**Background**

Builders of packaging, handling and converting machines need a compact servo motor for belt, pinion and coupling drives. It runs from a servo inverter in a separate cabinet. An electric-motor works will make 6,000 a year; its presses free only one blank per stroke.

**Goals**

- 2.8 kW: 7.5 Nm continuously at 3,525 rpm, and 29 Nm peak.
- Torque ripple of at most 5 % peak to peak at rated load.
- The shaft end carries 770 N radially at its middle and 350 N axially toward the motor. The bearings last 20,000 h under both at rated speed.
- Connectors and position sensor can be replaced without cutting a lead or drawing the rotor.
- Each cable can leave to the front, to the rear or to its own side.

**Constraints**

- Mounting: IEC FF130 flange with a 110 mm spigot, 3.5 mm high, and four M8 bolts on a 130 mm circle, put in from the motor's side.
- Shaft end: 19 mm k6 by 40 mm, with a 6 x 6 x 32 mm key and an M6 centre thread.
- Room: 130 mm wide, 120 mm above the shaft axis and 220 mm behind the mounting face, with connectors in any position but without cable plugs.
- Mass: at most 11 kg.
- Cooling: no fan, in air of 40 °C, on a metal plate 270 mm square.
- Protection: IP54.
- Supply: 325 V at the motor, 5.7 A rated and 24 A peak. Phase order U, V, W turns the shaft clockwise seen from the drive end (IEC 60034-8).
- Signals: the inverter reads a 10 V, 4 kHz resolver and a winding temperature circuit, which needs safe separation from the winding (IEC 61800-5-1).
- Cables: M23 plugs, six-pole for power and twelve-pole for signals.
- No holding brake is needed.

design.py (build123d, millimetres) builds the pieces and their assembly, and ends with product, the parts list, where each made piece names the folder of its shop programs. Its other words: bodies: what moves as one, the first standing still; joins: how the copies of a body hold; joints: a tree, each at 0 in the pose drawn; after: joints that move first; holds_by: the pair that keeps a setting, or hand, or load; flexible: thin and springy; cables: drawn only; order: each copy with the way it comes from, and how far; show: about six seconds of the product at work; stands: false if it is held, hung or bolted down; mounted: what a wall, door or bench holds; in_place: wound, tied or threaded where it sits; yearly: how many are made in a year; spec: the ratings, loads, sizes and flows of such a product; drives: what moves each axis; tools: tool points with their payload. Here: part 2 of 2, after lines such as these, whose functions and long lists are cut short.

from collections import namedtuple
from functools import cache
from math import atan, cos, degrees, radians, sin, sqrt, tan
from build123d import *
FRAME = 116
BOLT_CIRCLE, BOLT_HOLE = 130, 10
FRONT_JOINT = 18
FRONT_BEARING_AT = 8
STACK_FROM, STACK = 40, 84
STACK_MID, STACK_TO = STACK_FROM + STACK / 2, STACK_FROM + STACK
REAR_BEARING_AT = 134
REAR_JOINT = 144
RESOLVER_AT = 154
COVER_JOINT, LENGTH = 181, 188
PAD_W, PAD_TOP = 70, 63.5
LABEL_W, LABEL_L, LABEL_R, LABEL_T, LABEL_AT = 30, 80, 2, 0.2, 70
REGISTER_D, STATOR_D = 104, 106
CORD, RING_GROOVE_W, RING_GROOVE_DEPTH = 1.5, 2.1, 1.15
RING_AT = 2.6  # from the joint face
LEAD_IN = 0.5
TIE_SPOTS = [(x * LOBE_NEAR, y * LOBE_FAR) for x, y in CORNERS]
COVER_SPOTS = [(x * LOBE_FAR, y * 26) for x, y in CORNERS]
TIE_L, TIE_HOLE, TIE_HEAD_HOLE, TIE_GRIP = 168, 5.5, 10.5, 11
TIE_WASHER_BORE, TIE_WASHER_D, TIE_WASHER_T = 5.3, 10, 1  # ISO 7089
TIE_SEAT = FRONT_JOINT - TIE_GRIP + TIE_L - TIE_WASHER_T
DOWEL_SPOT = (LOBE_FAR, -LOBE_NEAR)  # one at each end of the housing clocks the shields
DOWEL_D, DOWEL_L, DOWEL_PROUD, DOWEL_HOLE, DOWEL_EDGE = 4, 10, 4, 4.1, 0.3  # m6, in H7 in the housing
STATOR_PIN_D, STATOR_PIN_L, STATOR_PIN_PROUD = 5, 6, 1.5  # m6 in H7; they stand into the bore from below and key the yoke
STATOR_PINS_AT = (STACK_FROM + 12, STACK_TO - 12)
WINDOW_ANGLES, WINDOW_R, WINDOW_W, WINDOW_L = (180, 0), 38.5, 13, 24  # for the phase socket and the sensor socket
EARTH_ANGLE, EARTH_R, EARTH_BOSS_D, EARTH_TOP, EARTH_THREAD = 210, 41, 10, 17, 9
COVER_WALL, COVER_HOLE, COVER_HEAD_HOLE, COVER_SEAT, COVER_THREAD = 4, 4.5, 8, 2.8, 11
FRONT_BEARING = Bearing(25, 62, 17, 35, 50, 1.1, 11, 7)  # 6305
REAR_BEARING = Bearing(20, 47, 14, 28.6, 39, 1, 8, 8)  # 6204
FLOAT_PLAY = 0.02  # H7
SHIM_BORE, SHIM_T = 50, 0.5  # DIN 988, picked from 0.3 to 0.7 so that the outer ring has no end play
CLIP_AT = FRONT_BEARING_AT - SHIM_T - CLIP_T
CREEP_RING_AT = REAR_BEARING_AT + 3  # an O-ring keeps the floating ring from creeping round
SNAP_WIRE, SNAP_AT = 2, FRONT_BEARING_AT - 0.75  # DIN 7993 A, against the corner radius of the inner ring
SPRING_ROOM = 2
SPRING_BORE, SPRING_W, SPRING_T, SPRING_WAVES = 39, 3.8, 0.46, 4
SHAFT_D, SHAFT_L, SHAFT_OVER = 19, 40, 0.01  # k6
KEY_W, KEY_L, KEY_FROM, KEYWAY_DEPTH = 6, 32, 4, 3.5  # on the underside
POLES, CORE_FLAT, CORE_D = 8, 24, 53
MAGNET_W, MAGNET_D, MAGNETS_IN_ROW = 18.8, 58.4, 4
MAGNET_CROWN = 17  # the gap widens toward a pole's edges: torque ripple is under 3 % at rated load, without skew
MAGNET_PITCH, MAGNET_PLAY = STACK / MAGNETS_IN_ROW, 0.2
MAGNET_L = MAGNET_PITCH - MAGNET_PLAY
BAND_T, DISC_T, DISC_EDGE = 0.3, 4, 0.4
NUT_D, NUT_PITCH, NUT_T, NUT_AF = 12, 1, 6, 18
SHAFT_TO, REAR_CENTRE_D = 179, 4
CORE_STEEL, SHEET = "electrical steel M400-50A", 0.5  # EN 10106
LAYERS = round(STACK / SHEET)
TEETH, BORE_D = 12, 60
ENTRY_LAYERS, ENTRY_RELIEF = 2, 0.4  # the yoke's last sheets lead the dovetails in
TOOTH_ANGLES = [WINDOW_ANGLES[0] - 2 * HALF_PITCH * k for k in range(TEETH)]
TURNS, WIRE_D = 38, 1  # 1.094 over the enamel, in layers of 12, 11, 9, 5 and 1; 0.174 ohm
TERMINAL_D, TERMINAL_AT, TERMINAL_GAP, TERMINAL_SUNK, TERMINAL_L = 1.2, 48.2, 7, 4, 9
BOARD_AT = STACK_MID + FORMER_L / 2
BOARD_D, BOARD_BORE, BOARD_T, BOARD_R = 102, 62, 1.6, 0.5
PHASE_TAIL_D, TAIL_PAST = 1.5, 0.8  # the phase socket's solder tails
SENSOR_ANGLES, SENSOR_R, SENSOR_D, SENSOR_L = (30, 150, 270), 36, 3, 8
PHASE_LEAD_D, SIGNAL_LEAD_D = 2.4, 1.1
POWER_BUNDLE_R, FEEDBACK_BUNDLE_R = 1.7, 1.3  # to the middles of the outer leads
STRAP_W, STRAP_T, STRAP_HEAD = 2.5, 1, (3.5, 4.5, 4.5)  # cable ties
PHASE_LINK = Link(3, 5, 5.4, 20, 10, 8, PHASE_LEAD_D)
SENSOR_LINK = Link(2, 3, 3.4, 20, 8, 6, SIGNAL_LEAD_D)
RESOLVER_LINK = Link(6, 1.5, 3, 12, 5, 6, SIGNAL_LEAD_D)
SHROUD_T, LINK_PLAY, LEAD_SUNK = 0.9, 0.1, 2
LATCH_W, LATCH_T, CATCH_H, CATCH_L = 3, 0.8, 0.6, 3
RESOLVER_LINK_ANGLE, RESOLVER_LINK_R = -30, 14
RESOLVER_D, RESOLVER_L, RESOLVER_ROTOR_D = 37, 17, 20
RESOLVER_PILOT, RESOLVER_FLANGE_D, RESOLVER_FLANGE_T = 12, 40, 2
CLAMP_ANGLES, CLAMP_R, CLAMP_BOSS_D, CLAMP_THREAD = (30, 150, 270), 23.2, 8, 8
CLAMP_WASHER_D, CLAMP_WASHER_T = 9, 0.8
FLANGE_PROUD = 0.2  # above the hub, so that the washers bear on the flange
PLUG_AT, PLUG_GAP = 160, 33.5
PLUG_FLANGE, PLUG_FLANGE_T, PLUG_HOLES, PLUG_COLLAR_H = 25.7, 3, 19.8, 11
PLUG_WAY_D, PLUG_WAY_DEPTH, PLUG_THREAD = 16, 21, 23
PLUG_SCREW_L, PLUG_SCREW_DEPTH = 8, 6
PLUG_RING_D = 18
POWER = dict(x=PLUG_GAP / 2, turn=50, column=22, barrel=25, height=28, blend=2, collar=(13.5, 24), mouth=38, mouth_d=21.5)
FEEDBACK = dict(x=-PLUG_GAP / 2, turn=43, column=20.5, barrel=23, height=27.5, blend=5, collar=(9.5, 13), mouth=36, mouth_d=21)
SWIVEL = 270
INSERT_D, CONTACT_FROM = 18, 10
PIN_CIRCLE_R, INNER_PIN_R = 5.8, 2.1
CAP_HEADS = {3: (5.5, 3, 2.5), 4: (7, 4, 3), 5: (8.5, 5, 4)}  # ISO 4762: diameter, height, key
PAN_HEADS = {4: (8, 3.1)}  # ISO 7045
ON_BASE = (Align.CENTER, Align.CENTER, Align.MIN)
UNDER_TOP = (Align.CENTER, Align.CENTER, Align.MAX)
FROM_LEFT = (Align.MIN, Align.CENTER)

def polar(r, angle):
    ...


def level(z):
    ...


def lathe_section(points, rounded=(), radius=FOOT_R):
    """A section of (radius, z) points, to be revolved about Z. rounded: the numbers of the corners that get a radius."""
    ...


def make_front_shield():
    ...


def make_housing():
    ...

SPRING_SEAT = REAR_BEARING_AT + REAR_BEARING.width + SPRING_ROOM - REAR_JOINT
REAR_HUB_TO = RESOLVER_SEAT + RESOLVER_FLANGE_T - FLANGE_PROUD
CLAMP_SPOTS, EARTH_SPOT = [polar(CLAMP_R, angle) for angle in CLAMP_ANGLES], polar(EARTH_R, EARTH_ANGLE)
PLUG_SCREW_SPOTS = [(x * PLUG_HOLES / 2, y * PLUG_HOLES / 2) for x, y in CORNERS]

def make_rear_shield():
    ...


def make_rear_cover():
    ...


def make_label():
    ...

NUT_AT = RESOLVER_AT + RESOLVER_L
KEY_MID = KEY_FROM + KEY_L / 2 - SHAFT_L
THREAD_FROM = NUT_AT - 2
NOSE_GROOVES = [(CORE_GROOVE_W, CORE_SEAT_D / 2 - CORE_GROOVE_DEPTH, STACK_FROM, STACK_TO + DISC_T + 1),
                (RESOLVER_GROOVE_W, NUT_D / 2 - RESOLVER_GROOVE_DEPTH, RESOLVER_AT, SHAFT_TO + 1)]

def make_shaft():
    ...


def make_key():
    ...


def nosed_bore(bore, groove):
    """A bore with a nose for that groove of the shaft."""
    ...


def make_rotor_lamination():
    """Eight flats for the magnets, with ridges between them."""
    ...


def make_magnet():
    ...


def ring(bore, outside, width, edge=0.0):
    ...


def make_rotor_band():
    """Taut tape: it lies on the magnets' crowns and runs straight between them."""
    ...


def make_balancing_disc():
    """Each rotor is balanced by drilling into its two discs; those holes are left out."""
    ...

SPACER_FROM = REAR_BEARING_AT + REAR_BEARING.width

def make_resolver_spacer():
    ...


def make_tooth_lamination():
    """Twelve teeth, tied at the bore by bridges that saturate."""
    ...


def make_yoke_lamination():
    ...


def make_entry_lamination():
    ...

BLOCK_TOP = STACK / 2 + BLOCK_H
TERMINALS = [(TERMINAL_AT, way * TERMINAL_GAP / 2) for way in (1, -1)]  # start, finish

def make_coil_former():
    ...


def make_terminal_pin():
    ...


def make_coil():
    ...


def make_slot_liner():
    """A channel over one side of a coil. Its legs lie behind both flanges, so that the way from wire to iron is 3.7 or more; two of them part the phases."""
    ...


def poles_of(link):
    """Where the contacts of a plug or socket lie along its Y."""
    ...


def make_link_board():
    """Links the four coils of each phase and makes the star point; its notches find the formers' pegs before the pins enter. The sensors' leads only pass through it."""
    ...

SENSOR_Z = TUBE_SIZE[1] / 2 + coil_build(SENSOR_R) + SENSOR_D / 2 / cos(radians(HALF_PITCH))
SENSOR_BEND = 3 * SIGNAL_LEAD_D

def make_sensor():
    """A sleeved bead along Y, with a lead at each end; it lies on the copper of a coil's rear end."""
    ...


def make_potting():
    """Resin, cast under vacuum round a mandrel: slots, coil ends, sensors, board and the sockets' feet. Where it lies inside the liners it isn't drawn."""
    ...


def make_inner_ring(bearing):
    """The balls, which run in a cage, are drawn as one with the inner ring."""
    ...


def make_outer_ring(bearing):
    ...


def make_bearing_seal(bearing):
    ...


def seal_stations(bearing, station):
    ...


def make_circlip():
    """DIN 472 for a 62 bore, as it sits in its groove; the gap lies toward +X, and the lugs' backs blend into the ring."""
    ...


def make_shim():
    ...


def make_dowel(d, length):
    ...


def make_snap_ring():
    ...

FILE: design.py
def make_wave_spring():
    """Drawn 0.15 into the bearing that it presses on."""
    r, rise = (SPRING_BORE + SPRING_W) / 2, SPRING_ROOM + 0.15 - SPRING_T
    with BuildPart() as half_wave:
        for phase in range(0, 181, 30):
            angle, z = phase / SPRING_WAVES, -rise * (1 - cos(radians(phase))) / 2 - SPRING_T / 2
            with BuildSketch(Plane((*polar(r, angle), z), x_dir=(*polar(1, angle), 0), z_dir=(*polar(1, angle - 90), 0))):
                Rectangle(SPRING_W, SPRING_T)
        loft()
    with BuildPart() as spring:
        with PolarLocations(0, SPRING_WAVES):
            add([half_wave.part, half_wave.part.mirror(Plane.XZ)])
    return spring.part


def make_o_ring(bore):
    with BuildPart() as o_ring:
        Torus((bore + CORD) / 2, CORD / 2)
    return o_ring.part


def make_resolver_stator():
    r, flange, bore, behind = RESOLVER_D / 2, RESOLVER_FLANGE_D / 2, RESOLVER_ROTOR_D / 2 + 0.3, RESOLVER_PILOT + RESOLVER_FLANGE_T
    with BuildPart() as stator:
        revolve(lathe_section([(bore + 4, 0), (r - LEAD_IN, 0), (r, LEAD_IN), (r, RESOLVER_PILOT), (flange, RESOLVER_PILOT), (flange, behind), (r - 1, behind),
                               (r - 1, RESOLVER_L - 1), (bore + 2, RESOLVER_L - 1), (bore, RESOLVER_L - 3), (bore, 3), (bore + 4, 1)]), Axis.Z)
    return stator.part


def make_resolver_rotor():
    bore = NUT_D + FLOAT_PLAY
    with BuildPart() as rotor:
        Cylinder(RESOLVER_ROTOR_D / 2, RESOLVER_L, align=ON_BASE)
        chamfer(rotor.edges().filter_by(GeomType.CIRCLE), 0.3)
        extrude(nosed_bore(bore, NOSE_GROOVES[1]), RESOLVER_L, mode=Mode.SUBTRACT)
        revolve(lathe_section([(0, 0), (bore / 2 + 0.3, 0), (bore / 2 - 1, 1.3), (0, 1.3)]), Axis.Z, mode=Mode.SUBTRACT)
    return rotor.part


def make_nut():
    corner = NUT_AF / sqrt(3)
    edge = (corner - NUT_AF / 2) * 0.8
    with BuildPart() as nut:
        with BuildSketch():
            RegularPolygon(corner, 6)
        extrude(amount=NUT_T)
        revolve(lathe_section([(NUT_D / 2, 0), (NUT_AF / 2 - 0.05, 0), (corner + 0.05, edge), (corner + 0.05, NUT_T - edge), (NUT_AF / 2 - 0.05, NUT_T), (NUT_D / 2, NUT_T)]),
                Axis.Z, mode=Mode.INTERSECT)
    return nut.part


def shank_points(d, length):
    return [(0, -length), (0.38 * d, -length), (d / 2, 0.12 * d - length), (d / 2, 0)]


def make_cap_screw(d, length):
    head, height, key = CAP_HEADS[d]
    with BuildPart() as screw:
        revolve(lathe_section([*shank_points(d, length), (head / 2, 0), (head / 2, 0.9 * height), (0.45 * head, height), (0, height)]), Axis.Z)
        with BuildSketch(level(height)):
            RegularPolygon(key / 2, 6, major_radius=False)
        extrude(amount=-0.55 * height, mode=Mode.SUBTRACT)
    return screw.part


def make_pan_screw(d, length):
    head, height = PAN_HEADS[d]
    with BuildPart() as screw:
        revolve(lathe_section([*shank_points(d, length), (head / 2, 0), (head / 2, 0.45 * height), (0.43 * head, 0.78 * height), (0.3 * head, height), (0, height)]), Axis.Z)
        with BuildSketch(level(height)):
            Rectangle(0.9 * d, 0.22 * d)
            Rectangle(0.22 * d, 0.9 * d)
        extrude(amount=-0.6 * height, mode=Mode.SUBTRACT)
    return screw.part


LUG_T, LUG_L, LOCK_WASHER_T = 0.8, 14, 0.5


def make_earth_lug():
    """A ring terminal, DIN 46234 4-2.5, with its barrel along +X."""
    with BuildPart() as lug:
        with BuildSketch():
            Circle(4)
            Rectangle(LUG_L, 3, align=FROM_LEFT)
            Circle(2.15, mode=Mode.SUBTRACT)
        extrude(amount=LUG_T)
        with BuildSketch(Plane.YZ.offset(LUG_L)):
            with Locations((0, 2.1)):
                Circle(2.05)
                Circle(PHASE_LEAD_D / 2, mode=Mode.SUBTRACT)
        extrude(amount=-5)
    return lug.part


def make_lock_washer():
    """DIN 6798 A 4.3, drawn pressed flat and without its teeth."""
    return ring(4.3, 8, LOCK_WASHER_T)


def make_lead_tie(bundle_r, lead_d):
    """A cable tie, drawn up round the leads and cut off at its head."""
    inside = 2 * bundle_r + lead_d
    with BuildPart() as tie:
        add(ring(inside, inside + 2 * STRAP_T, STRAP_W))
        with Locations((inside / 2 + 0.2, 0, STRAP_W / 2)):
            Box(*STRAP_HEAD, align=(Align.MIN, Align.CENTER, Align.CENTER))
    return tie.part


def plug_outline(link, grow=0.0):
    """Two bevelled corners key the plug; its latch lies toward +X."""
    with BuildSketch() as outline:
        Rectangle(link.thick, (link.poles - 1) * link.pitch + link.thick - 1)
        chamfer(outline.vertices().group_by(Axis.X)[0], link.thick / 5)
        if grow:
            offset(amount=grow, kind=Kind.INTERSECTION)
    return outline.sketch


def socket_size(link):
    size = plug_outline(link).bounding_box().size
    return size.X + 2 * (LINK_PLAY + SHROUD_T), size.Y + 2 * (LINK_PLAY + SHROUD_T)


def make_inner_socket(link, tails=False):
    """A shroud on z = 0, with a ramp for the plug's latch; its contacts are left out."""
    wall, top = socket_size(link)[0] / 2, link.height
    with BuildPart() as socket:
        Box(*socket_size(link), top, align=ON_BASE)
        with BuildSketch(level(top)):
            add(plug_outline(link, LINK_PLAY))
        extrude(amount=-link.depth, mode=Mode.SUBTRACT)
        chamfer(socket.faces().sort_by(Axis.Z)[-1].inner_wires()[0].edges(), 0.3)
        with BuildSketch(Plane.XZ):
            Polygon((wall, top - CATCH_L), (wall + CATCH_H, top - CATCH_L), (wall + CATCH_H, top - CATCH_L + 0.5), (wall, top - 0.3), align=None)
        extrude(amount=LATCH_W / 2, both=True)
        if tails:
            with Locations(*[(0, y) for y in poles_of(link)]):
                Cylinder(PHASE_TAIL_D / 2, BOARD_T + TAIL_PAST, align=UNDER_TOP)
    return socket.part


def make_inner_plug(link):
    """As it sits in its socket."""
    hook, top, under = socket_size(link)[0] / 2 + 0.05, link.height + link.grip, link.height - CATCH_L - 0.05
    arm = hook + CATCH_H
    with BuildPart() as plug:
        with BuildSketch(level(top)):
            add(plug_outline(link))
        extrude(amount=-link.depth - link.grip)
        with BuildSketch(Plane.XZ):
            Polygon((link.thick / 2, top), (arm + LATCH_T, top), (arm + LATCH_T, under - 1.2), (arm, under - 1.2), (hook, under - 0.3), (hook, under),
                    (arm, under), (arm, top - 1), (link.thick / 2, top - 1), align=None)
        extrude(amount=LATCH_W / 2, both=True)
        with Locations(*[(0, y, top) for y in poles_of(link)]):
            Cylinder(link.lead_d / 2, LEAD_SUNK, align=UNDER_TOP, mode=Mode.SUBTRACT)
    return plug.part


SWIVEL_D, SWIVEL_L = 19, 6


def make_plug_flange(plug):
    """The fixed part of a receptacle, standing on z = 0."""
    r, top = plug["column"] / 2 + 1.6, PLUG_COLLAR_H
    groove = (PLUG_RING_D + CORD) / 2
    with BuildPart() as flange:
        with BuildSketch():
            RectangleRounded(PLUG_FLANGE, PLUG_FLANGE, 2.5)
        extrude(amount=PLUG_FLANGE_T)
        revolve(lathe_section([(0, 0), (r, 0), (r, top - 1.2), (r - 1.2, top), (0, top)]), Axis.Z)
        with Locations(level(top)):
            CounterBoreHole(PLUG_WAY_D / 2, SWIVEL_D / 2, SWIVEL_L)
            with Locations(*PLUG_SCREW_SPOTS):
                CounterBoreHole(1.6, 3, top - PLUG_FLANGE_T)
        with BuildSketch():
            Circle(groove + RING_GROOVE_W / 2)
            Circle(groove - RING_GROOVE_W / 2, mode=Mode.SUBTRACT)
        extrude(amount=RING_GROOVE_DEPTH, mode=Mode.SUBTRACT)
    return flange.part


def barrel_plane(plug, s):
    """Across the barrel of an elbow, s from the swivel's axis; the barrel points along +Y."""
    return Plane((0, s, plug["height"]), x_dir=(-1, 0, 0), z_dir=(0, 1, 0))


def make_plug_elbow(plug):
    r, (collar_from, collar_to) = plug["barrel"] / 2, plug["collar"]
    tail, waist = r - 0.4, plug["column"] / 2 - 0.4
    with BuildPart() as plan:
        Cylinder(tail, plug["height"] + r + 0.2, align=ON_BASE)
        fillet(plan.edges().sort_by(Axis.Z)[-1], plug["blend"])  # the back blends into the barrel's top
        with BuildSketch():
            Polygon((0, 0), (tail - 0.3, 0), (waist, 6), (waist, collar_from - 2), (r + 1, collar_from + 0.8), (r + 1, collar_to + 1),
                    (-r - 1, collar_to + 1), (-r - 1, collar_from + 0.8), (-waist, collar_from - 2), (-waist, 6), (0.3 - tail, 0), align=None)
        extrude(amount=2 * plug["height"])
    with BuildPart() as elbow:
        with BuildSketch(barrel_plane(plug, -r)):
            Circle(r)
        extrude(amount=r + collar_to)
        add(plan.part, mode=Mode.INTERSECT)
        with Locations(level(PLUG_COLLAR_H)):
            Cylinder(plug["column"] / 2, plug["height"] - PLUG_COLLAR_H, align=ON_BASE)
            Cylinder(SWIVEL_D / 2 - 0.03, SWIVEL_L, align=UNDER_TOP)
        Cylinder(PLUG_WAY_D / 2, plug["height"] + 3, align=ON_BASE, mode=Mode.SUBTRACT)
        with BuildSketch(barrel_plane(plug, -3)):
            Circle(INSERT_D / 2)
        extrude(amount=collar_to + 3, mode=Mode.SUBTRACT)
    return elbow.part


def make_plug_sleeve(plug):
    """The plated front of a receptacle: M23 x 1, a groove for the plug's seal, and the mouth. Z is the barrel's axis."""
    start, end, r, mouth = plug["collar"][1], plug["mouth"], PLUG_THREAD / 2, plug["mouth_d"] / 2
    thread_to = end - 6.5
    with BuildPart() as sleeve:
        revolve(lathe_section([(INSERT_D / 2, start), (r - 1, start), (r - 1, start + 1), (r, start + 2), (r, thread_to - 0.7), (r - 0.7, thread_to),
                               (mouth - 0.6, thread_to), (mouth - 0.6, thread_to + 1.5), (mouth, thread_to + 1.5), (mouth, end - 0.5), (mouth - 0.5, end),
                               (INSERT_D / 2 + 0.4, end), (INSERT_D / 2, end - 0.4)]), Axis.Z)
    return sleeve.part


POWER_PINS = [polar(PIN_CIRCLE_R, 72 * k) for k in range(5)] + [(0, 0)]  # 1, 2, 4, 5, 6, earth
FEEDBACK_PINS = [polar(PIN_CIRCLE_R, 95 - 40 * k) for k in range(9)] + [polar(INNER_PIN_R, 35 - 120 * k) for k in range(3)]  # 1 to 12
POWER_PIN_D, FEEDBACK_PIN_D, PIN_FREE = 2, 1, 8


def make_plug_insert(plug, pins, pin_d, shroud=False):
    floor = plug["mouth"] - PIN_FREE - 2
    with BuildPart() as insert:
        with BuildSketch(level(CONTACT_FROM + 3)):
            Circle(INSERT_D / 2)
            with Locations(*pins):
                Circle(pin_d / 2, mode=Mode.SUBTRACT)
        extrude(amount=floor - CONTACT_FROM - 3)
        with BuildSketch(level(floor)):
            Circle(INSERT_D / 2)
            Circle(INSERT_D / 2 - (1 if shroud else 0.6), mode=Mode.SUBTRACT)
            with Locations(Location(polar(INSERT_D / 2 - 1, 180 if shroud else 75), 180 if shroud else 75)):
                Rectangle(1.6, 1.6)  # polarising key
        extrude(amount=PIN_FREE + 2 if shroud else 3)
    return insert.part


def make_contact(plug, pin_d):
    with BuildPart() as contact:
        with Locations(level(CONTACT_FROM)):
            Cylinder(pin_d / 2, plug["mouth"] - 2 - CONTACT_FROM, align=ON_BASE)
            fillet(contact.edges().sort_by(Axis.Z)[-1], 0.4 * pin_d)
            Cylinder(pin_d / 2 + 0.45, 3, align=ON_BASE)  # crimp barrel
    return contact.part


# ---------------------------------------------------------------- places

AXIS_Z = FRAME / 2
MOTOR = Plane((0, 0, AXIS_Z), x_dir=(-1, 0, 0), z_dir=(0, 1, 0)).location


def at(station, spot=(0, 0), angle=0):
    return MOTOR * Location((*spot, station), angle)


def on_pad(plug):
    return Pos(plug["x"], PLUG_AT, AXIS_Z + PAD_TOP)


def on_swivel(plug):
    return on_pad(plug) * Rot(0, 0, -plug["turn"])


def in_barrel(plug):
    return on_swivel(plug) * barrel_plane(plug, 0).location


LAYER_STATIONS = [STACK_FROM + k * SHEET for k in range(LAYERS)]
YOKE_LAYERS, YOKE_ANGLE = LAYERS - ENTRY_LAYERS, 270  # the notch lies below, behind a tooth
MAGNET_PLACES = [(STACK_FROM + k * MAGNET_PITCH + MAGNET_PLAY / 2, pole * 360 / POLES) for k in range(MAGNETS_IN_ROW) for pole in range(POLES)]
TOOTH_PLACES = [at(STACK_MID, angle=angle) for angle in TOOTH_ANGLES]
SENSOR_PLACES = [at(STACK_MID + SENSOR_Z, polar(SENSOR_R, angle), angle) for angle in SENSOR_ANGLES]
PHASE_LINK_PLACE, SENSOR_LINK_PLACE = [at(BOARD_AT + BOARD_T, polar(r, angle), angle) for r, angle in zip((WINDOW_R, SENSOR_R), WINDOW_ANGLES)]
RESOLVER_LINK_PLACE = (at(RESOLVER_AT + RESOLVER_L - 1, angle=RESOLVER_LINK_ANGLE)
                       * Plane((RESOLVER_LINK_R, 0, socket_size(RESOLVER_LINK)[0] / 2), x_dir=(0, 0, 1), z_dir=(1, 0, 0)).location)
# The ties gather each bundle halfway between its way through the pad and its plug; Z points along the leads, toward the pad.
POWER_TIE_PLACE = MOTOR * Plane((-24, 27, 167), x_dir=(-2, 1, 0), z_dir=(1, 2, -1.2)).location
FEEDBACK_TIE_PLACE = MOTOR * Plane((35, 16, 171), x_dir=(-3, -2, 0), z_dir=(-2, 3, -0.5)).location
SMALL_RING, LARGE_RING = REGISTER_D - 2 * CORD, STATOR_D - 2 * CORD
LUG_PLACE = at(REAR_JOINT + EARTH_TOP, EARTH_SPOT, 55)
CLAMP_AT = REAR_JOINT + REAR_HUB_TO + FLANGE_PROUD
# A clamp washer tips over the edge of the resolver's flange until its heel is on the hub.
CLAMP_ARM = CLAMP_R - RESOLVER_FLANGE_D / 2
CLAMP_TIPPED = Pos(RESOLVER_FLANGE_D / 2, 0, 0) * Rot(0, degrees(atan(FLANGE_PROUD / (CLAMP_ARM + CLAMP_WASHER_D / 2))), 0) * Pos(CLAMP_ARM, 0, 0)

if __name__ == "__main__":
    rotor_lamination, tooth_lamination, yoke_lamination = make_rotor_lamination(), make_tooth_lamination(), make_yoke_lamination()
    magnet, disc, former, coil, liner, sensor = make_magnet(), make_balancing_disc(), make_coil_former(), make_coil(), make_slot_liner(), make_sensor()
    entry_lamination, terminal_pin, tie_washer = make_entry_lamination(), make_terminal_pin(), ring(TIE_WASHER_BORE, TIE_WASHER_D, TIE_WASHER_T)
    dowel, stator_pin = make_dowel(DOWEL_D, DOWEL_L), make_dowel(STATOR_PIN_D, STATOR_PIN_L)
    front_seal, rear_seal = make_bearing_seal(FRONT_BEARING), make_bearing_seal(REAR_BEARING)
    small_ring, plug_ring, clamp_washer = make_o_ring(SMALL_RING), make_o_ring(PLUG_RING_D), ring(3.2, CLAMP_WASHER_D, CLAMP_WASHER_T)
    tie_screw, cover_screw, clamp_screw, plug_screw = make_cap_screw(5, TIE_L), make_cap_screw(4, 12), make_cap_screw(3, 8), make_cap_screw(3, PLUG_SCREW_L)
    power_contact, feedback_contact = make_contact(POWER, POWER_PIN_D), make_contact(FEEDBACK, FEEDBACK_PIN_D)
    assembly = Compound(children=[
        at(0) * make_front_shield(),  # Front shield-1
        at(FRONT_JOINT) * make_housing(),  # Housing-1
        at(REAR_JOINT) * make_rear_shield(),  # Rear shield-1
        at(COVER_JOINT) * make_rear_cover(),  # Rear cover-1
        Pos(0, LABEL_AT, FRAME) * make_label(),  # Label-1
        at(FRONT_JOINT + RING_AT) * small_ring,  # Shield O-ring-1
        at(COVER_JOINT - RING_AT) * small_ring,  # Shield O-ring-2
        at(REAR_JOINT - RING_AT) * make_o_ring(LARGE_RING),  # Housing O-ring-1
        *[at(station, DOWEL_SPOT) * dowel for station in (FRONT_JOINT - DOWEL_PROUD, REAR_JOINT + DOWEL_PROUD - DOWEL_L)],  # Dowel
        *[Pos(0, station, AXIS_Z - STATOR_D / 2 + STATOR_PIN_PROUD - STATOR_PIN_L) * stator_pin for station in STATOR_PINS_AT],  # Stator pin
        *[at(TIE_SEAT, spot) * tie_washer for spot in TIE_SPOTS],  # Tie washer
        *[at(TIE_SEAT + TIE_WASHER_T, spot) * tie_screw for spot in TIE_SPOTS],  # Tie screw
        *[at(COVER_JOINT + COVER_SEAT, spot) * cover_screw for spot in COVER_SPOTS],  # Cover screw
        *[at(station, angle=TOOTH_ANGLES[0]) * tooth_lamination for station in LAYER_STATIONS],  # Tooth lamination
        *[at(station, angle=YOKE_ANGLE) * yoke_lamination for station in LAYER_STATIONS[:YOKE_LAYERS]],  # Yoke lamination
        *[at(station, angle=YOKE_ANGLE) * entry_lamination for station in LAYER_STATIONS[YOKE_LAYERS:]],  # Entry lamination
        *[place * former for place in TOOTH_PLACES],  # Coil former
        *[place * Pos(*pin, BLOCK_TOP - TERMINAL_SUNK) * terminal_pin for place in TOOTH_PLACES for pin in TERMINALS],  # Terminal pin
        *[place * coil for place in TOOTH_PLACES],  # Coil
        *[place * Rot(side, 0, 0) * liner for place in TOOTH_PLACES for side in (0, 180)],  # Slot liner
        at(BOARD_AT) * make_link_board(),  # Link board-1
        SENSOR_PLACES[0] * sensor,  # Temperature sensor-1
        *[place * sensor for place in SENSOR_PLACES[1:]],  # Thermistor
        PHASE_LINK_PLACE * make_inner_socket(PHASE_LINK, tails=True),  # Phase socket-1
        PHASE_LINK_PLACE * make_inner_plug(PHASE_LINK),  # Phase plug-1
        SENSOR_LINK_PLACE * make_inner_socket(SENSOR_LINK),  # Sensor socket-1
        SENSOR_LINK_PLACE * make_inner_plug(SENSOR_LINK),  # Sensor plug-1
        at(STACK_MID) * make_potting(),  # Potting-1
        at(0) * make_shaft(),  # Shaft-1
        Location((0, KEY_MID, AXIS_Z - SHAFT_D / 2 + KEYWAY_DEPTH - KEY_W), 90) * make_key(),  # Key-1
        *[at(station) * rotor_lamination for station in LAYER_STATIONS],  # Rotor lamination
        *[at(station) * disc for station in (STACK_FROM - DISC_T, STACK_TO)],  # Balancing disc
        *[at(station, angle=angle) * magnet for station, angle in MAGNET_PLACES],  # Magnet
        at(STACK_FROM) * make_rotor_band(),  # Rotor band-1
        at(FRONT_BEARING_AT) * make_inner_ring(FRONT_BEARING),  # Front bearing inner ring-1
        at(FRONT_BEARING_AT) * make_outer_ring(FRONT_BEARING),  # Front bearing outer ring-1
        *[at(station) * front_seal for station in seal_stations(FRONT_BEARING, FRONT_BEARING_AT)],  # Front bearing seal
        at(FRONT_BEARING_AT - SHIM_T) * make_shim(),  # Shim-1
        at(CLIP_AT) * make_circlip(),  # Circlip-1
        at(SNAP_AT, angle=-83) * make_snap_ring(),  # Snap ring-1
        at(REAR_BEARING_AT) * make_inner_ring(REAR_BEARING),  # Rear bearing inner ring-1
        at(REAR_BEARING_AT) * make_outer_ring(REAR_BEARING),  # Rear bearing outer ring-1
        *[at(station) * rear_seal for station in seal_stations(REAR_BEARING, REAR_BEARING_AT)],  # Rear bearing seal
        at(CREEP_RING_AT) * make_o_ring(REAR_BEARING.outside),  # Bearing O-ring-1
        at(REAR_JOINT + SPRING_SEAT) * make_wave_spring(),  # Wave spring-1
        at(SPACER_FROM) * make_resolver_spacer(),  # Resolver spacer-1
        at(RESOLVER_AT) * make_resolver_rotor(),  # Resolver rotor-1
        at(RESOLVER_AT) * make_resolver_stator(),  # Resolver stator-1
        RESOLVER_LINK_PLACE * make_inner_socket(RESOLVER_LINK),  # Resolver socket-1
        RESOLVER_LINK_PLACE * make_inner_plug(RESOLVER_LINK),  # Resolver plug-1
        at(NUT_AT) * make_nut(),  # Resolver nut-1
        *[at(CLAMP_AT, angle=angle) * CLAMP_TIPPED * clamp_washer for angle in CLAMP_ANGLES],  # Clamp washer
        *[at(CLAMP_AT + CLAMP_WASHER_T, spot) * clamp_screw for spot in CLAMP_SPOTS],  # Clamp screw
        LUG_PLACE * make_earth_lug(),  # Earth lug-1
        LUG_PLACE * Pos(0, 0, LUG_T) * make_lock_washer(),  # Lock washer-1
        LUG_PLACE * Pos(0, 0, LUG_T + LOCK_WASHER_T) * make_pan_screw(4, 8),  # Earth screw-1
        POWER_TIE_PLACE * make_lead_tie(POWER_BUNDLE_R, PHASE_LEAD_D),  # Power lead tie-1
        FEEDBACK_TIE_PLACE * make_lead_tie(FEEDBACK_BUNDLE_R, SIGNAL_LEAD_D),  # Feedback lead tie-1
        *[on_pad(plug) * Pos(0, 0, RING_GROOVE_DEPTH / 2) * plug_ring for plug in (POWER, FEEDBACK)],  # Connector O-ring
        *[on_pad(plug) * Pos(*spot, PLUG_FLANGE_T) * plug_screw for plug in (POWER, FEEDBACK) for spot in PLUG_SCREW_SPOTS],  # Connector screw
        on_pad(POWER) * make_plug_flange(POWER),  # Power flange-1
        on_swivel(POWER) * make_plug_elbow(POWER),  # Power elbow-1
        in_barrel(POWER) * make_plug_sleeve(POWER),  # Power sleeve-1
        in_barrel(POWER) * make_plug_insert(POWER, POWER_PINS, POWER_PIN_D, shroud=True),  # Power insert-1
        *[in_barrel(POWER) * Pos(*pin) * power_contact for pin in POWER_PINS],  # Power contact
        on_pad(FEEDBACK) * make_plug_flange(FEEDBACK),  # Feedback flange-1
        on_swivel(FEEDBACK) * make_plug_elbow(FEEDBACK),  # Feedback elbow-1
        in_barrel(FEEDBACK) * make_plug_sleeve(FEEDBACK),  # Feedback sleeve-1
        in_barrel(FEEDBACK) * make_plug_insert(FEEDBACK, FEEDBACK_PINS, FEEDBACK_PIN_D),  # Feedback insert-1
        *[in_barrel(FEEDBACK) * Pos(*pin) * feedback_contact for pin in FEEDBACK_PINS],  # Feedback contact
    ])


# ---------------------------------------------------------------- wiring


def way_point(body, place, point, heading):
    start, ahead = (place * Pos(*point)).position, (place * Pos(Vector(point) + Vector(heading).normalized())).position
    return [body, [round(v, 2) for v in start], [round(v, 3) for v in ahead - start]]


def lead(d, colour, inside, tie, plug, body, in_bundle, pin):
    """A lead from its inner plug or lug, in a slack bow through the tie, up through the pad and into its contact. The swivel's twist spreads over all of it."""
    riser = (-0.8 * pin[0], -1 - 0.6 * pin[1])
    return {"d": d, "finish": f"{colour} plastic", "through": [
        *inside,
        *[way_point("frame", tie, (*in_bundle, z), (0, 0, 1)) for z in (-0.5, STRAP_W + 0.5)],
        *[way_point("frame", on_pad(plug), (*in_bundle, z), (0, 0, 1)) for z in (-12, 0)],
        way_point(body, on_swivel(plug), (*riser, plug["height"] + pin[1] - CONTACT_FROM + riser[1]), (0, 0, 1)),
        way_point(body, in_barrel(plug), (*pin, CONTACT_FROM), (0, 0, 1))]}


def in_room(point, heading):
    return way_point("frame", MOTOR, point, heading)


def from_plug(link, place, y, *onward):
    top = link.height + link.grip
    return [*[way_point("frame", place, (0, y, z), (0, 0, 1)) for z in (top - LEAD_SUNK, top + 0.5)], *onward]


def from_phase_plug(k, y):
    return from_plug(PHASE_LINK, PHASE_LINK_PLACE, y, in_room((-WINDOW_R + 2, 10 - y, 176.6 - 2.6 * k), (0.45, 1, 0)))


def from_resolver_plug(k, y):
    return from_plug(RESOLVER_LINK, RESOLVER_LINK_PLACE, y, in_room((*polar(41.5 + y, -15), 172.5), (*polar(1, 75), 0)))


def from_sensor_plug(y):
    return from_plug(SENSOR_LINK, SENSOR_LINK_PLACE, y, in_room((SENSOR_R + 1, 7 + y, 168.5 - y / 2), (0, 1, 0.5)))


def sensor_lead(start, end):
    """A lead on the coil ends, between two angles. At the socket's angle it turns up through the board."""
    def stop(angle, way):
        if angle % 360 != WINDOW_ANGLES[1]:
            return [way_point("frame", at(STACK_MID + SENSOR_Z, polar(SENSOR_R, angle), angle), (0, way * SENSOR_L / 2, 0), (0, 1, 0))]
        y, low = way * SENSOR_LINK.pitch / 2, STACK_MID + SENSOR_Z - BOARD_AT - BOARD_T
        turn = [((0, y, 0), (0, 0, -way)), ((0, y, low + SENSOR_BEND), (0, 0, -way)), ((-0.3, y + way * SENSOR_BEND, low), (-0.1 * way, 1, 0))]
        return [way_point("frame", SENSOR_LINK_PLACE, *point) for point in turn[::way]]
    between = [in_room((*polar(SENSOR_R, angle), STACK_MID + SENSOR_Z), (*polar(1, angle + 90), 0)) for angle in range(start + 15, end, 15)]
    return {"d": SIGNAL_LEAD_D, "finish": "white plastic", "through": [*stop(start, 1), *between, *stop(end, -1)]}


FROM_LUG = [*[way_point("frame", LUG_PLACE, (x, 0, 2.1), (1, 0, 0)) for x in (LUG_L - 3, LUG_L + 0.5)], in_room((-29.5, 11, 169), (-0.05, 1, 0.2))]

# Each lead's colour, its way inside the motor, its place in the bundle and its contact
POWER_LEADS = zip(("red", "yellow", "blue", "#7fb52a"), [*[from_phase_plug(k, y) for k, y in enumerate(reversed(poles_of(PHASE_LINK)))], FROM_LUG],
                  [polar(POWER_BUNDLE_R, angle) for angle in (225, 135, 45, 315)], POWER_PINS[2:])
FEEDBACK_LEADS = zip(("red", "white", "orange", "black", "yellow", "blue", "grey", "brown"),
                     [*[from_resolver_plug(k, y) for k, y in enumerate(poles_of(RESOLVER_LINK))], *map(from_sensor_plug, poles_of(SENSOR_LINK))],
                     [*[polar(FEEDBACK_BUNDLE_R, k * 360 / 7) for k in range(7)], (0, 0)], [FEEDBACK_PINS[pin - 1] for pin in (1, 2, 4, 5, 6, 7, 12, 11)])
SENSOR_STOPS = (WINDOW_ANGLES[1], *SENSOR_ANGLES, WINDOW_ANGLES[1] + 360)


# ---------------------------------------------------------------- product


def copies(name, count, first=1):
    return [f"{name}-{k}" for k in range(first, first + count)]


def put(names, way, travel):
    return {"put": names if isinstance(names, list) else [names], "from": list(way), "travel": travel}


def outward(angle):
    x, y = polar(1, angle)
    return round(-x, 4), 0, round(y, 4)


def stacked(name, layers):
    return {"group": f"{name} stack", "steps": [{"put": layers[:1]}, *[put(layer, REAR, 2) for layer in layers[1:]]]}


def tooth_coil(k, angle):
    return {"group": f"tooth coil {k}", "steps": [
        {"put": [f"Coil former-{k}"]},
        put(copies("Terminal pin", 2, 2 * k - 1), REAR, TERMINAL_L),
        {"put": [f"Coil-{k}"], "in_place": "wound"},
        *[put(liner, outward(angle + side), 10) for liner, side in zip(copies("Slot liner", 2, 2 * k - 1), (90, -90))]]}


def receptacle(side, count):
    return [f"{side} {part}-1" for part in ("flange", "elbow", "sleeve", "insert")] + copies(f"{side} contact", count)


def bearing_parts(side):
    return [f"{side} bearing inner ring-1", f"{side} bearing outer ring-1", *copies(f"{side} bearing seal", 2)]


def under_elbow(first):
    """A receptacle's screws are slid in under its elbow, then driven with the elbow swung aside."""
    return [{"put": [screw], "path": [[0, 0, PLUG_SCREW_L + 0.3], [0, 4 * y, 0]]} for screw, (_, y) in zip(copies("Connector screw", 4, first), PLUG_SCREW_SPOTS)]


FRONT, REAR, ABOVE, BELOW = (0, -1, 0), (0, 1, 0), (0, 0, 1), (0, 0, -1)
BLACK = "matt black paint"
STACKS = {"tooth": copies("Tooth lamination", LAYERS), "rotor core": copies("Rotor lamination", LAYERS),
          "yoke": copies("Yoke lamination", YOKE_LAYERS) + copies("Entry lamination", ENTRY_LAYERS)}
POWER_UNIT = "M23 power receptacle, angled, swivelling with friction, 6 pins, 630 V 30 A"
FEEDBACK_UNIT = "M23 signal receptacle, angled, swivelling with friction, 12 pins, 150 V 8 A"
FRONT_UNIT = "ball bearing 6305-2RS C4, 25 x 62 x 17"
REAR_UNIT = "ball bearing 6204-2RS C3, 20 x 47 x 14"
RESOLVER_UNIT = "frameless resolver size 15, one pole pair, 10 V 4 kHz, ratio 0.3, with key nose and 6-pole socket"
MAGNETS = copies("Magnet", len(MAGNET_PLACES))
SENSORS = ["Temperature sensor-1", *copies("Thermistor", 2)]
TERMINAL_PINS = copies("Terminal pin", 2 * TEETH)

product = {
    "name": "Synchronous servo motor, 116 frame, 2.8 kW, with resolver",
    "yearly": 6000,
    "pieces": {
        # both shields are heat-treated to T6
        # only the machined faces are bare; the flange's edges and the neck are sprayed black with the body
        "Front shield": {"folder": "front_shield", "material": "aluminium A356", "finish": "aluminium"},
        "Housing": {"folder": "housing", "material": "aluminium 6063-T6", "finish": BLACK},
        "Rear shield": {"folder": "rear_shield", "material": "aluminium A356", "finish": BLACK},
        "Rear cover": {"folder": "rear_cover", "material": "aluminium A380", "finish": BLACK},
        "Label": {"folder": "label", "material": "PET", "finish": "#8a8d8a plastic"},
        "Shaft": {"folder": "shaft", "material": "steel C45", "finish": "steel",
                  "threads": [{"male": True, "d": NUT_D, "pitch": NUT_PITCH, "from": [0, 0, THREAD_FROM], "to": [0, 0, SHAFT_TO]}]},
        # bonding varnish on both sides of the strip insulates the laminations from one another
        "Tooth lamination": {"folder": "tooth_lamination", "material": CORE_STEEL, "finish": "steel"},
        "Yoke lamination": {"folder": "yoke_lamination", "material": CORE_STEEL, "finish": "steel"},
        "Entry lamination": {"folder": "entry_lamination", "material": CORE_STEEL, "finish": "steel"},
        "Rotor lamination": {"folder": "rotor_lamination", "material": CORE_STEEL, "finish": "steel"},
        "Coil former": {"folder": "coil_former", "material": "PPS-GF40", "finish": "#c9b48a plastic"},
        "Slot liner": {"folder": "slot_liner", "material": "PPSU", "finish": "#f2ecd6 plastic"},
        "Link board": {"folder": "link_board", "material": "FR4", "finish": "green plastic"},
        "Balancing disc": {"folder": "balancing_disc", "material": "aluminium 6061-T6", "finish": "aluminium"},
        "Resolver spacer": {"folder": "resolver_spacer", "material": "free-cutting steel 11SMnPb30", "finish": "steel"},
        "Coil": {"bought": f"enamelled copper winding wire {WIRE_D:.2f}, grade 2, class H, {TURNS} turns", "material": "copper", "finish": "copper", "grams": 57},
        "Terminal pin": {"bought": f"knurled terminal pin {TERMINAL_D} x {TERMINAL_L}, tinned", "material": "copper", "finish": "tin", "grams": 0.09},
        "Potting": {"bought": "epoxy resin for vacuum potting, mineral filled, class F", "material": "resin", "finish": "#7a4a22 plastic", "grams": 240},
        # bead and leads have reinforced insulation against the winding, IEC 61800-5-1
        "Temperature sensor": {"bought": "silicon temperature sensor KTY83-110, double sleeved, 4 kV", "finish": "white plastic", "grams": 0.3},
        "Thermistor": {"bought": "PTC thermistor DIN 44081, 150 C, double sleeved, 4 kV", "finish": "black plastic", "grams": 0.3},
        "Phase socket": {"bought": "keyed board socket, 3 poles, pitch 5, 630 V 25 A, 180 C", "material": "PPS-GF40", "finish": "black plastic", "grams": 3.5},
        "Phase plug": {"bought": "keyed crimp plug with latch, 3 poles, pitch 5, 630 V 25 A, 180 C", "material": "PPS-GF40", "finish": "black plastic", "grams": 2.5},
        "Sensor socket": {"bought": "keyed crimp socket, 2 poles, pitch 3, 2 A, 180 C", "material": "PPS-GF40", "finish": "white plastic", "grams": 1},
        "Sensor plug": {"bought": "keyed crimp plug with latch, 2 poles, pitch 3, 2 A, 180 C", "material": "PPS-GF40", "finish": "white plastic", "grams": 0.4},
        "Resolver plug": {"bought": "keyed crimp plug with latch, 6 poles, pitch 1.5, 1 A, 150 C", "material": "PPS-GF40", "finish": "white plastic", "grams": 0.5},
        # the rows are north and south in turn
        "Magnet": {"bought": f"NdFeB loaf magnet N42UH {MAGNET_W} x {MAGNET_D / 2 - CORE_FLAT:.1f} x {MAGNET_L:g}, crown R{MAGNET_CROWN}, nickel plated", "finish": "nickel", "grams": 12.7},
        "Rotor band": {"bought": "glass fibre banding tape with epoxy, 0.3", "finish": "#cfc58f plastic", "grams": 8},
        "Key": {"bought": "parallel key DIN 6885 A 6x6x32", "material": "steel C45", "finish": "steel", "grams": 8.6},
        "Front bearing inner ring": {"bought": FRONT_UNIT, "finish": "steel", "grams": 98},
        "Front bearing outer ring": {"bought": FRONT_UNIT, "finish": "steel", "grams": 128},
        "Front bearing seal": {"bought": FRONT_UNIT, "finish": "#4a1a20 plastic", "grams": 3},
        "Rear bearing inner ring": {"bought": REAR_UNIT, "finish": "steel", "grams": 50},
        "Rear bearing outer ring": {"bought": REAR_UNIT, "finish": "steel", "grams": 54},
        "Rear bearing seal": {"bought": REAR_UNIT, "finish": "#4a1a20 plastic", "grams": 2},
        "Circlip": {"bought": "internal circlip DIN 472 62x2", "material": "spring steel", "finish": "blackened steel", "grams": 11, "flexible": True},
        "Shim": {"bought": f"shim ring DIN 988 {SHIM_BORE}x{FRONT_BEARING.outside}x{SHIM_T}", "material": "spring steel", "finish": "steel", "grams": 4.1},
        "Snap ring": {"bought": "round wire snap ring (shaft circlip) DIN 7993 A25", "material": "spring steel", "finish": "blackened steel", "grams": 1.9},
        "Wave spring": {"bought": "bearing preload wave spring for a 47 bore, 4 waves, strip 3.8 x 0.46, free height 3.8, 130 N at 2", "material": "spring steel", "finish": "blackened steel", "grams": 2, "flexible": True},
        "Resolver stator": {"bought": RESOLVER_UNIT, "finish": "steel", "grams": 65},
        "Resolver rotor": {"bought": RESOLVER_UNIT, "finish": "copper", "grams": 25},
        "Resolver socket": {"bought": RESOLVER_UNIT, "material": "PPS-GF40", "finish": "black plastic", "grams": 1},
        "Resolver nut": {"bought": "ISO4035 M12x1"},
        "Clamp washer": {"bought": "large washer ISO 7093 M3", "material": "mild steel S235", "finish": "zinc steel", "grams": 0.35},
        "Clamp screw": {"bought": "ISO4762 M3x8"},
        "Tie screw": {"bought": f"motor tie bolt M5 x {TIE_L}, socket head, 10.9", "material": "bolt steel 23MnB4", "finish": "zinc steel", "grams": 27,
                      "threads": [{"male": True, "d": 5, "pitch": 0.8, "from": [0, 0, 22 - TIE_L], "to": [0, 0, -TIE_L]}]},
        "Tie washer": {"bought": "ISO7089 M5"},  # 300 HV
        "Dowel": {"bought": f"ISO2338 {DOWEL_D}x{DOWEL_L}"},
        "Stator pin": {"bought": f"ISO2338 {STATOR_PIN_D}x{STATOR_PIN_L}"},
        "Cover screw": {"bought": "ISO4762 M4x12", "finish": "blackened steel"},
        "Connector screw": {"bought": f"ISO4762 M3x{PLUG_SCREW_L}", "finish": "blackened steel"},
        "Earth screw": {"bought": "ISO7045 M4x8"},
        "Lock washer": {"bought": "serrated lock washer DIN 6798 A 4.3", "material": "spring steel", "finish": "zinc steel", "grams": 0.14},
        "Earth lug": {"bought": "ring terminal DIN 46234 4-2.5", "material": "copper", "finish": "tin", "grams": 0.8},
        "Power lead tie": {"bought": "cable tie 100 x 2.5, heat-stabilised PA66", "finish": "white plastic", "grams": 0.1},
        "Feedback lead tie": {"bought": "cable tie 100 x 2.5, heat-stabilised PA66", "finish": "white plastic", "grams": 0.1},
        "Shield O-ring": {"bought": f"ORING {SMALL_RING:g}x{CORD}", "material": "rubber FKM"},
        "Housing O-ring": {"bought": f"ORING {LARGE_RING:g}x{CORD}", "material": "rubber FKM"},
        "Bearing O-ring": {"bought": f"ORING {REAR_BEARING.outside}x{CORD}", "material": "rubber FKM"},
        "Connector O-ring": {"bought": f"ORING {PLUG_RING_D}x{CORD}", "material": "rubber FKM"},
        "Power flange": {"bought": POWER_UNIT, "material": "zinc", "finish": BLACK, "grams": 19},
        "Power elbow": {"bought": POWER_UNIT, "material": "zinc", "finish": BLACK, "grams": 62},
        "Power sleeve": {"bought": POWER_UNIT, "material": "zinc", "finish": "nickel", "grams": 14},
        "Power insert": {"bought": POWER_UNIT, "material": "PA6-GF30 V0", "finish": "#8e1f24 plastic", "grams": 6},
        "Power contact": {"bought": POWER_UNIT, "material": "brass C360", "finish": "gold", "grams": 0.8},
        "Feedback flange": {"bought": FEEDBACK_UNIT, "material": "zinc", "finish": BLACK, "grams": 18},
        "Feedback elbow": {"bought": FEEDBACK_UNIT, "material": "zinc", "finish": BLACK, "grams": 40},
        "Feedback sleeve": {"bought": FEEDBACK_UNIT, "material": "zinc", "finish": "nickel", "grams": 16},
        "Feedback insert": {"bought": FEEDBACK_UNIT, "material": "PA6-GF30 V0", "finish": "#e3dcc0 plastic", "grams": 5},
        "Feedback contact": {"bought": FEEDBACK_UNIT, "material": "brass C360", "finish": "gold", "grams": 0.2},
    },
    "bodies": {
        "frame": ["Front shield-1"],
        "rotor": ["Shaft-1", "Key-1", "Snap ring-1", *copies("Rotor lamination", LAYERS), *copies("Balancing disc", 2), *MAGNETS, "Rotor band-1",
                  "Front bearing inner ring-1", "Rear bearing inner ring-1", "Resolver spacer-1", "Resolver rotor-1", "Resolver nut-1"],
        "power elbow": receptacle("Power", len(POWER_PINS))[1:],
        "feedback elbow": receptacle("Feedback", len(FEEDBACK_PINS))[1:],
    },
    "joins": [
        # baked bonding varnish
        *[[layer, behind, "glue"] for layers in STACKS.values() for layer, behind in zip(layers, layers[1:])],
        # the housing is warmed to 150 C and shrunk on, with retaining compound, which seals the stator pins too
        *[[part, "Housing-1", "press"] for part in (*STACKS["yoke"], *copies("Stator pin", 2), *copies("Dowel", 2))],
        # epoxy in the dovetails
        *[[f"Tooth lamination-{k}", f"Yoke lamination-{k}", "glue"] for k in range(1, YOKE_LAYERS + 1)],
        *[[part, "Shaft-1", "press"] for part in (*STACKS["rotor core"], *copies("Balancing disc", 2), "Key-1",
                                                  "Front bearing inner ring-1", "Rear bearing inner ring-1")],
        *[[magnet, f"Rotor lamination-{round((station - STACK_FROM + MAGNET_L / 2) / SHEET)}", "glue"] for magnet, (station, _) in zip(MAGNETS, MAGNET_PLACES)],
        *[["Rotor band-1", magnet, "glue"] for magnet in MAGNETS],
        *[[pin, f"{part}-{k // 2 + 1}", how] for k, pin in enumerate(TERMINAL_PINS) for part, how in (("Coil former", "press"), ("Coil", "solder"))],
        *[[part, "Link board-1", "solder"] for part in (*TERMINAL_PINS, "Phase socket-1")],
        *[["Potting-1", part, "glue"] for part in ("Housing-1", "Link board-1", "Sensor socket-1", *SENSORS, *copies("Coil", TEETH), *copies("Coil former", TEETH),
                                                   *copies("Slot liner", 2 * TEETH))],
        *[[f"{link} plug-1", f"{link} socket-1", "snap"] for link in ("Phase", "Sensor", "Resolver")],
        # the shield is warmed to 100 C; retaining compound keeps the ring fast when the seat grows in service
        ["Front bearing outer ring-1", "Front shield-1", "press"],
        ["Snap ring-1", "Shaft-1", "snap"],
        # threadlocker; the tie screws are tightened to 4 N m
        ["Resolver nut-1", "Shaft-1", "glue"],
        *[[screw, "Front shield-1", "glue"] for screw in copies("Tie screw", 4)],
        *[[screw, "Rear shield-1", "glue"] for screw in (*copies("Cover screw", 4), *copies("Clamp screw", 3), *copies("Connector screw", 8))],
        ["Label-1", "Housing-1", "glue"],
    ],
    "joints": [
        {"name": "shaft", "type": "hinge", "on": "frame", "moves": "rotor", "at": [0, 0, AXIS_Z], "axis": [0, 1, 0]},
        # Stops and friction rings are inside the receptacles. The power elbow has its whole range only with the other turned away.
        {"name": "power swivel", "type": "hinge", "on": "frame", "moves": "power elbow", "at": [POWER["x"], PLUG_AT, AXIS_Z + PAD_TOP], "axis": [0, 0, -1],
         "range": [90 - SWIVEL / 2 - POWER["turn"], 90 + SWIVEL / 2 - POWER["turn"]], "after": {"feedback swivel": -90 - FEEDBACK["turn"]},
         "holds_by": ["Power flange-1", "Power elbow-1"]},
        {"name": "feedback swivel", "type": "hinge", "on": "frame", "moves": "feedback elbow", "at": [FEEDBACK["x"], PLUG_AT, AXIS_Z + PAD_TOP], "axis": [0, 0, -1],
         "range": [-90 - SWIVEL / 2 - FEEDBACK["turn"], -90 + SWIVEL / 2 - FEEDBACK["turn"]], "holds_by": ["Feedback flange-1", "Feedback elbow-1"]},
    ],
    # Direct drive: 7.5 N m at 3525 rpm; the peak is at 24 A. All twelve coils act on all the magnets, one of each is named
    "drives": [{"joint": "shaft", "by": ["Coil-1", "Magnet-1"], "rated": 7.5, "peak": 29, "speed": 3525 * 6, "brake": False}],
    "tools": [{"on": "Shaft-1", "at": [0, -SHAFT_L / 2, AXIS_Z], "payload_kg": 78}],
    # Supply, fuses, current limit and stop circuit are the servo inverter's, in its own cabinet; all leads end at the two receptacles.
    # Power rail: inverter, three phases, 325 V, 5.7 A rated, 8.2 A at standstill, 24 A peak; pins 4, 5, 6 to U, V, W of the phase plug, 1.5 mm2.
    # Protective earth: centre pin to the lug on the rear shield, 1.5 mm2; bare joint faces and screws carry it on to all other metal.
    # Power pins 1 and 2 are free: this version has no brake.
    # Resolver rail: inverter's resolver input, 10 V 4 kHz, 50 mA; pins 1, 2 excitation, 4, 5 cosine, 6, 7 sine, to the resolver plug, 0.25 mm2.
    # Temperature: inverter's sensor input, 1 mA; pins 11, 12 to the sensor plug, 0.25 mm2; from its socket, double-insulated leads join the KTY sensor and two PTCs in series.
    "cables": [
        *[lead(PHASE_LEAD_D, colour, way, POWER_TIE_PLACE, POWER, "power elbow", place, pin) for colour, way, place, pin in POWER_LEADS],
        *[lead(SIGNAL_LEAD_D, colour, way, FEEDBACK_TIE_PLACE, FEEDBACK, "feedback elbow", place, pin) for colour, way, place, pin in FEEDBACK_LEADS],
        *[sensor_lead(start, end) for start, end in zip(SENSOR_STOPS, SENSOR_STOPS[1:])],
    ],
    # Each receptacle is wired on the bench, with its leads and inner plugs; these pass through the pad as it goes on. The order lists only pieces
    "order": [
        *[stacked(name, layers) for name, layers in STACKS.items()],
        *[tooth_coil(k, angle) for k, angle in enumerate(TOOTH_ANGLES, 1)],
        {"group": "board", "steps": [{"put": ["Link board-1"]}, put(["Phase socket-1", "Sensor socket-1"], REAR, 10)]},
        {"group": "winding", "steps": [
            {"put": ["@tooth stack"]},
            *[put(f"@tooth coil {k}", outward(angle), 25) for k, angle in enumerate(TOOTH_ANGLES, 1)],
            # the teeth stand on an arbor and the yoke in a nest of the same die set; it slides up to the formers' blocks
            put("@yoke stack", FRONT, 105),
            put(SENSORS, REAR, 12),
            put("@board", REAR, 15)]},
        {"group": "stator", "steps": [
            {"put": ["Housing-1"]},
            put(copies("Stator pin", 2), BELOW, 10),
            put("Dowel-1", FRONT, 10),
            put("Dowel-2", REAR, 10),
            put("@winding", REAR, 120),
            {"put": ["Potting-1"], "in_place": "poured"}]},
        {"group": "rotor", "steps": [
            {"put": ["Shaft-1"]},
            put("Balancing disc-1", REAR, 150),
            put("@rotor core stack", REAR, 145),
            put("Balancing disc-2", REAR, 60),
            *[put(magnet, outward(angle), 8) for magnet, (_, angle) in zip(MAGNETS, MAGNET_PLACES)],
            {"put": ["Rotor band-1"], "in_place": "wound"},
            put(bearing_parts("Rear"), REAR, 50)]},
        {"group": "rear shield", "steps": [{"put": ["Rear shield-1"]}, put("Housing O-ring-1", FRONT, 15), put("Wave spring-1", FRONT, 25),
                                           put("Bearing O-ring-1", FRONT, 10)]},
        {"group": "cover", "steps": [{"put": ["Rear cover-1"]}, put("Shield O-ring-2", FRONT, 10)]},
        {"put": ["Front shield-1"]},
        put(bearing_parts("Front"), FRONT, 35),
        put("Shim-1", FRONT, 15),
        put("Circlip-1", FRONT, 15),
        put("Shield O-ring-1", REAR, 15),
        put("@rotor", REAR, 75),
        put("Snap ring-1", FRONT, 55),
        # against the magnets' pull the shaft is held between centres, and the housing runs on two guide rods in the tie screws' holes
        put("@stator", REAR, 170),
        put("@rear shield", REAR, 50),
        put(copies("Tie washer", 4), REAR, 12),
        put(copies("Tie screw", 4), REAR, TIE_L + 15),
        put("Resolver spacer-1", REAR, 40),
        put(["Resolver rotor-1", "Resolver stator-1", "Resolver socket-1"], REAR, 35),
        put("Resolver nut-1", REAR, 20),
        put(copies("Clamp washer", 3), REAR, 20),
        put(copies("Clamp screw", 3), REAR, 25),
        put(copies("Connector O-ring", 2), ABOVE, 10),
        put(receptacle("Power", len(POWER_PINS)), ABOVE, 20),
        *under_elbow(1),
        put(receptacle("Feedback", len(FEEDBACK_PINS)), ABOVE, 45),
        *under_elbow(5),
        put("Earth lug-1", REAR, 30),
        put("Lock washer-1", REAR, 30),
        put("Earth screw-1", REAR, 35),
        put(["Phase plug-1", "Sensor plug-1"], REAR, 40),
        {"put": ["Resolver plug-1"], "path": [[round((RESOLVER_LINK.depth + 1) * v, 3) for v in outward(RESOLVER_LINK_ANGLE)], [0, 15, 0]]},
        {"put": ["Power lead tie-1", "Feedback lead tie-1"], "in_place": "tied"},
        put("@cover", REAR, 15),
        put(copies("Cover screw", 4), REAR, 20),
        put("Label-1", ABOVE, 10),
        put("Key-1", BELOW, 10),
    ],
    "show": [
        {"move": {"shaft": 180}, "seconds": 1},
        {"move": {"shaft": -90}, "seconds": 1},
        {"move": {"feedback swivel": -180 - FEEDBACK["turn"], "power swivel": 180 - POWER["turn"]}, "seconds": 1.5},
        {"move": {"shaft": 1440}, "seconds": 2.5, "steady": True},
    ],
    "stands": False,
    "mounted": ["Front shield-1"],
    "spec": {
        "grams": 9500,
        "size": [None, SHAFT_L + LENGTH, None],
        "volts": 325, "watts": 2800, "ip": 54,
        "mates": [["Front shield-1", f"PCD {BOLT_CIRCLE}"], ["Shaft-1", "M6"]],
        "loads": [{"on": "Shaft-1", "newtons": 770, "way": [0, 0, -1], "at": [0, -SHAFT_L / 2, AXIS_Z]},
                  {"on": "Shaft-1", "newtons": 350, "way": [0, 1, 0], "at": [0, -SHAFT_L, AXIS_Z]},
                  {"joint": "shaft", "newton_metres": 29}],
    },
}
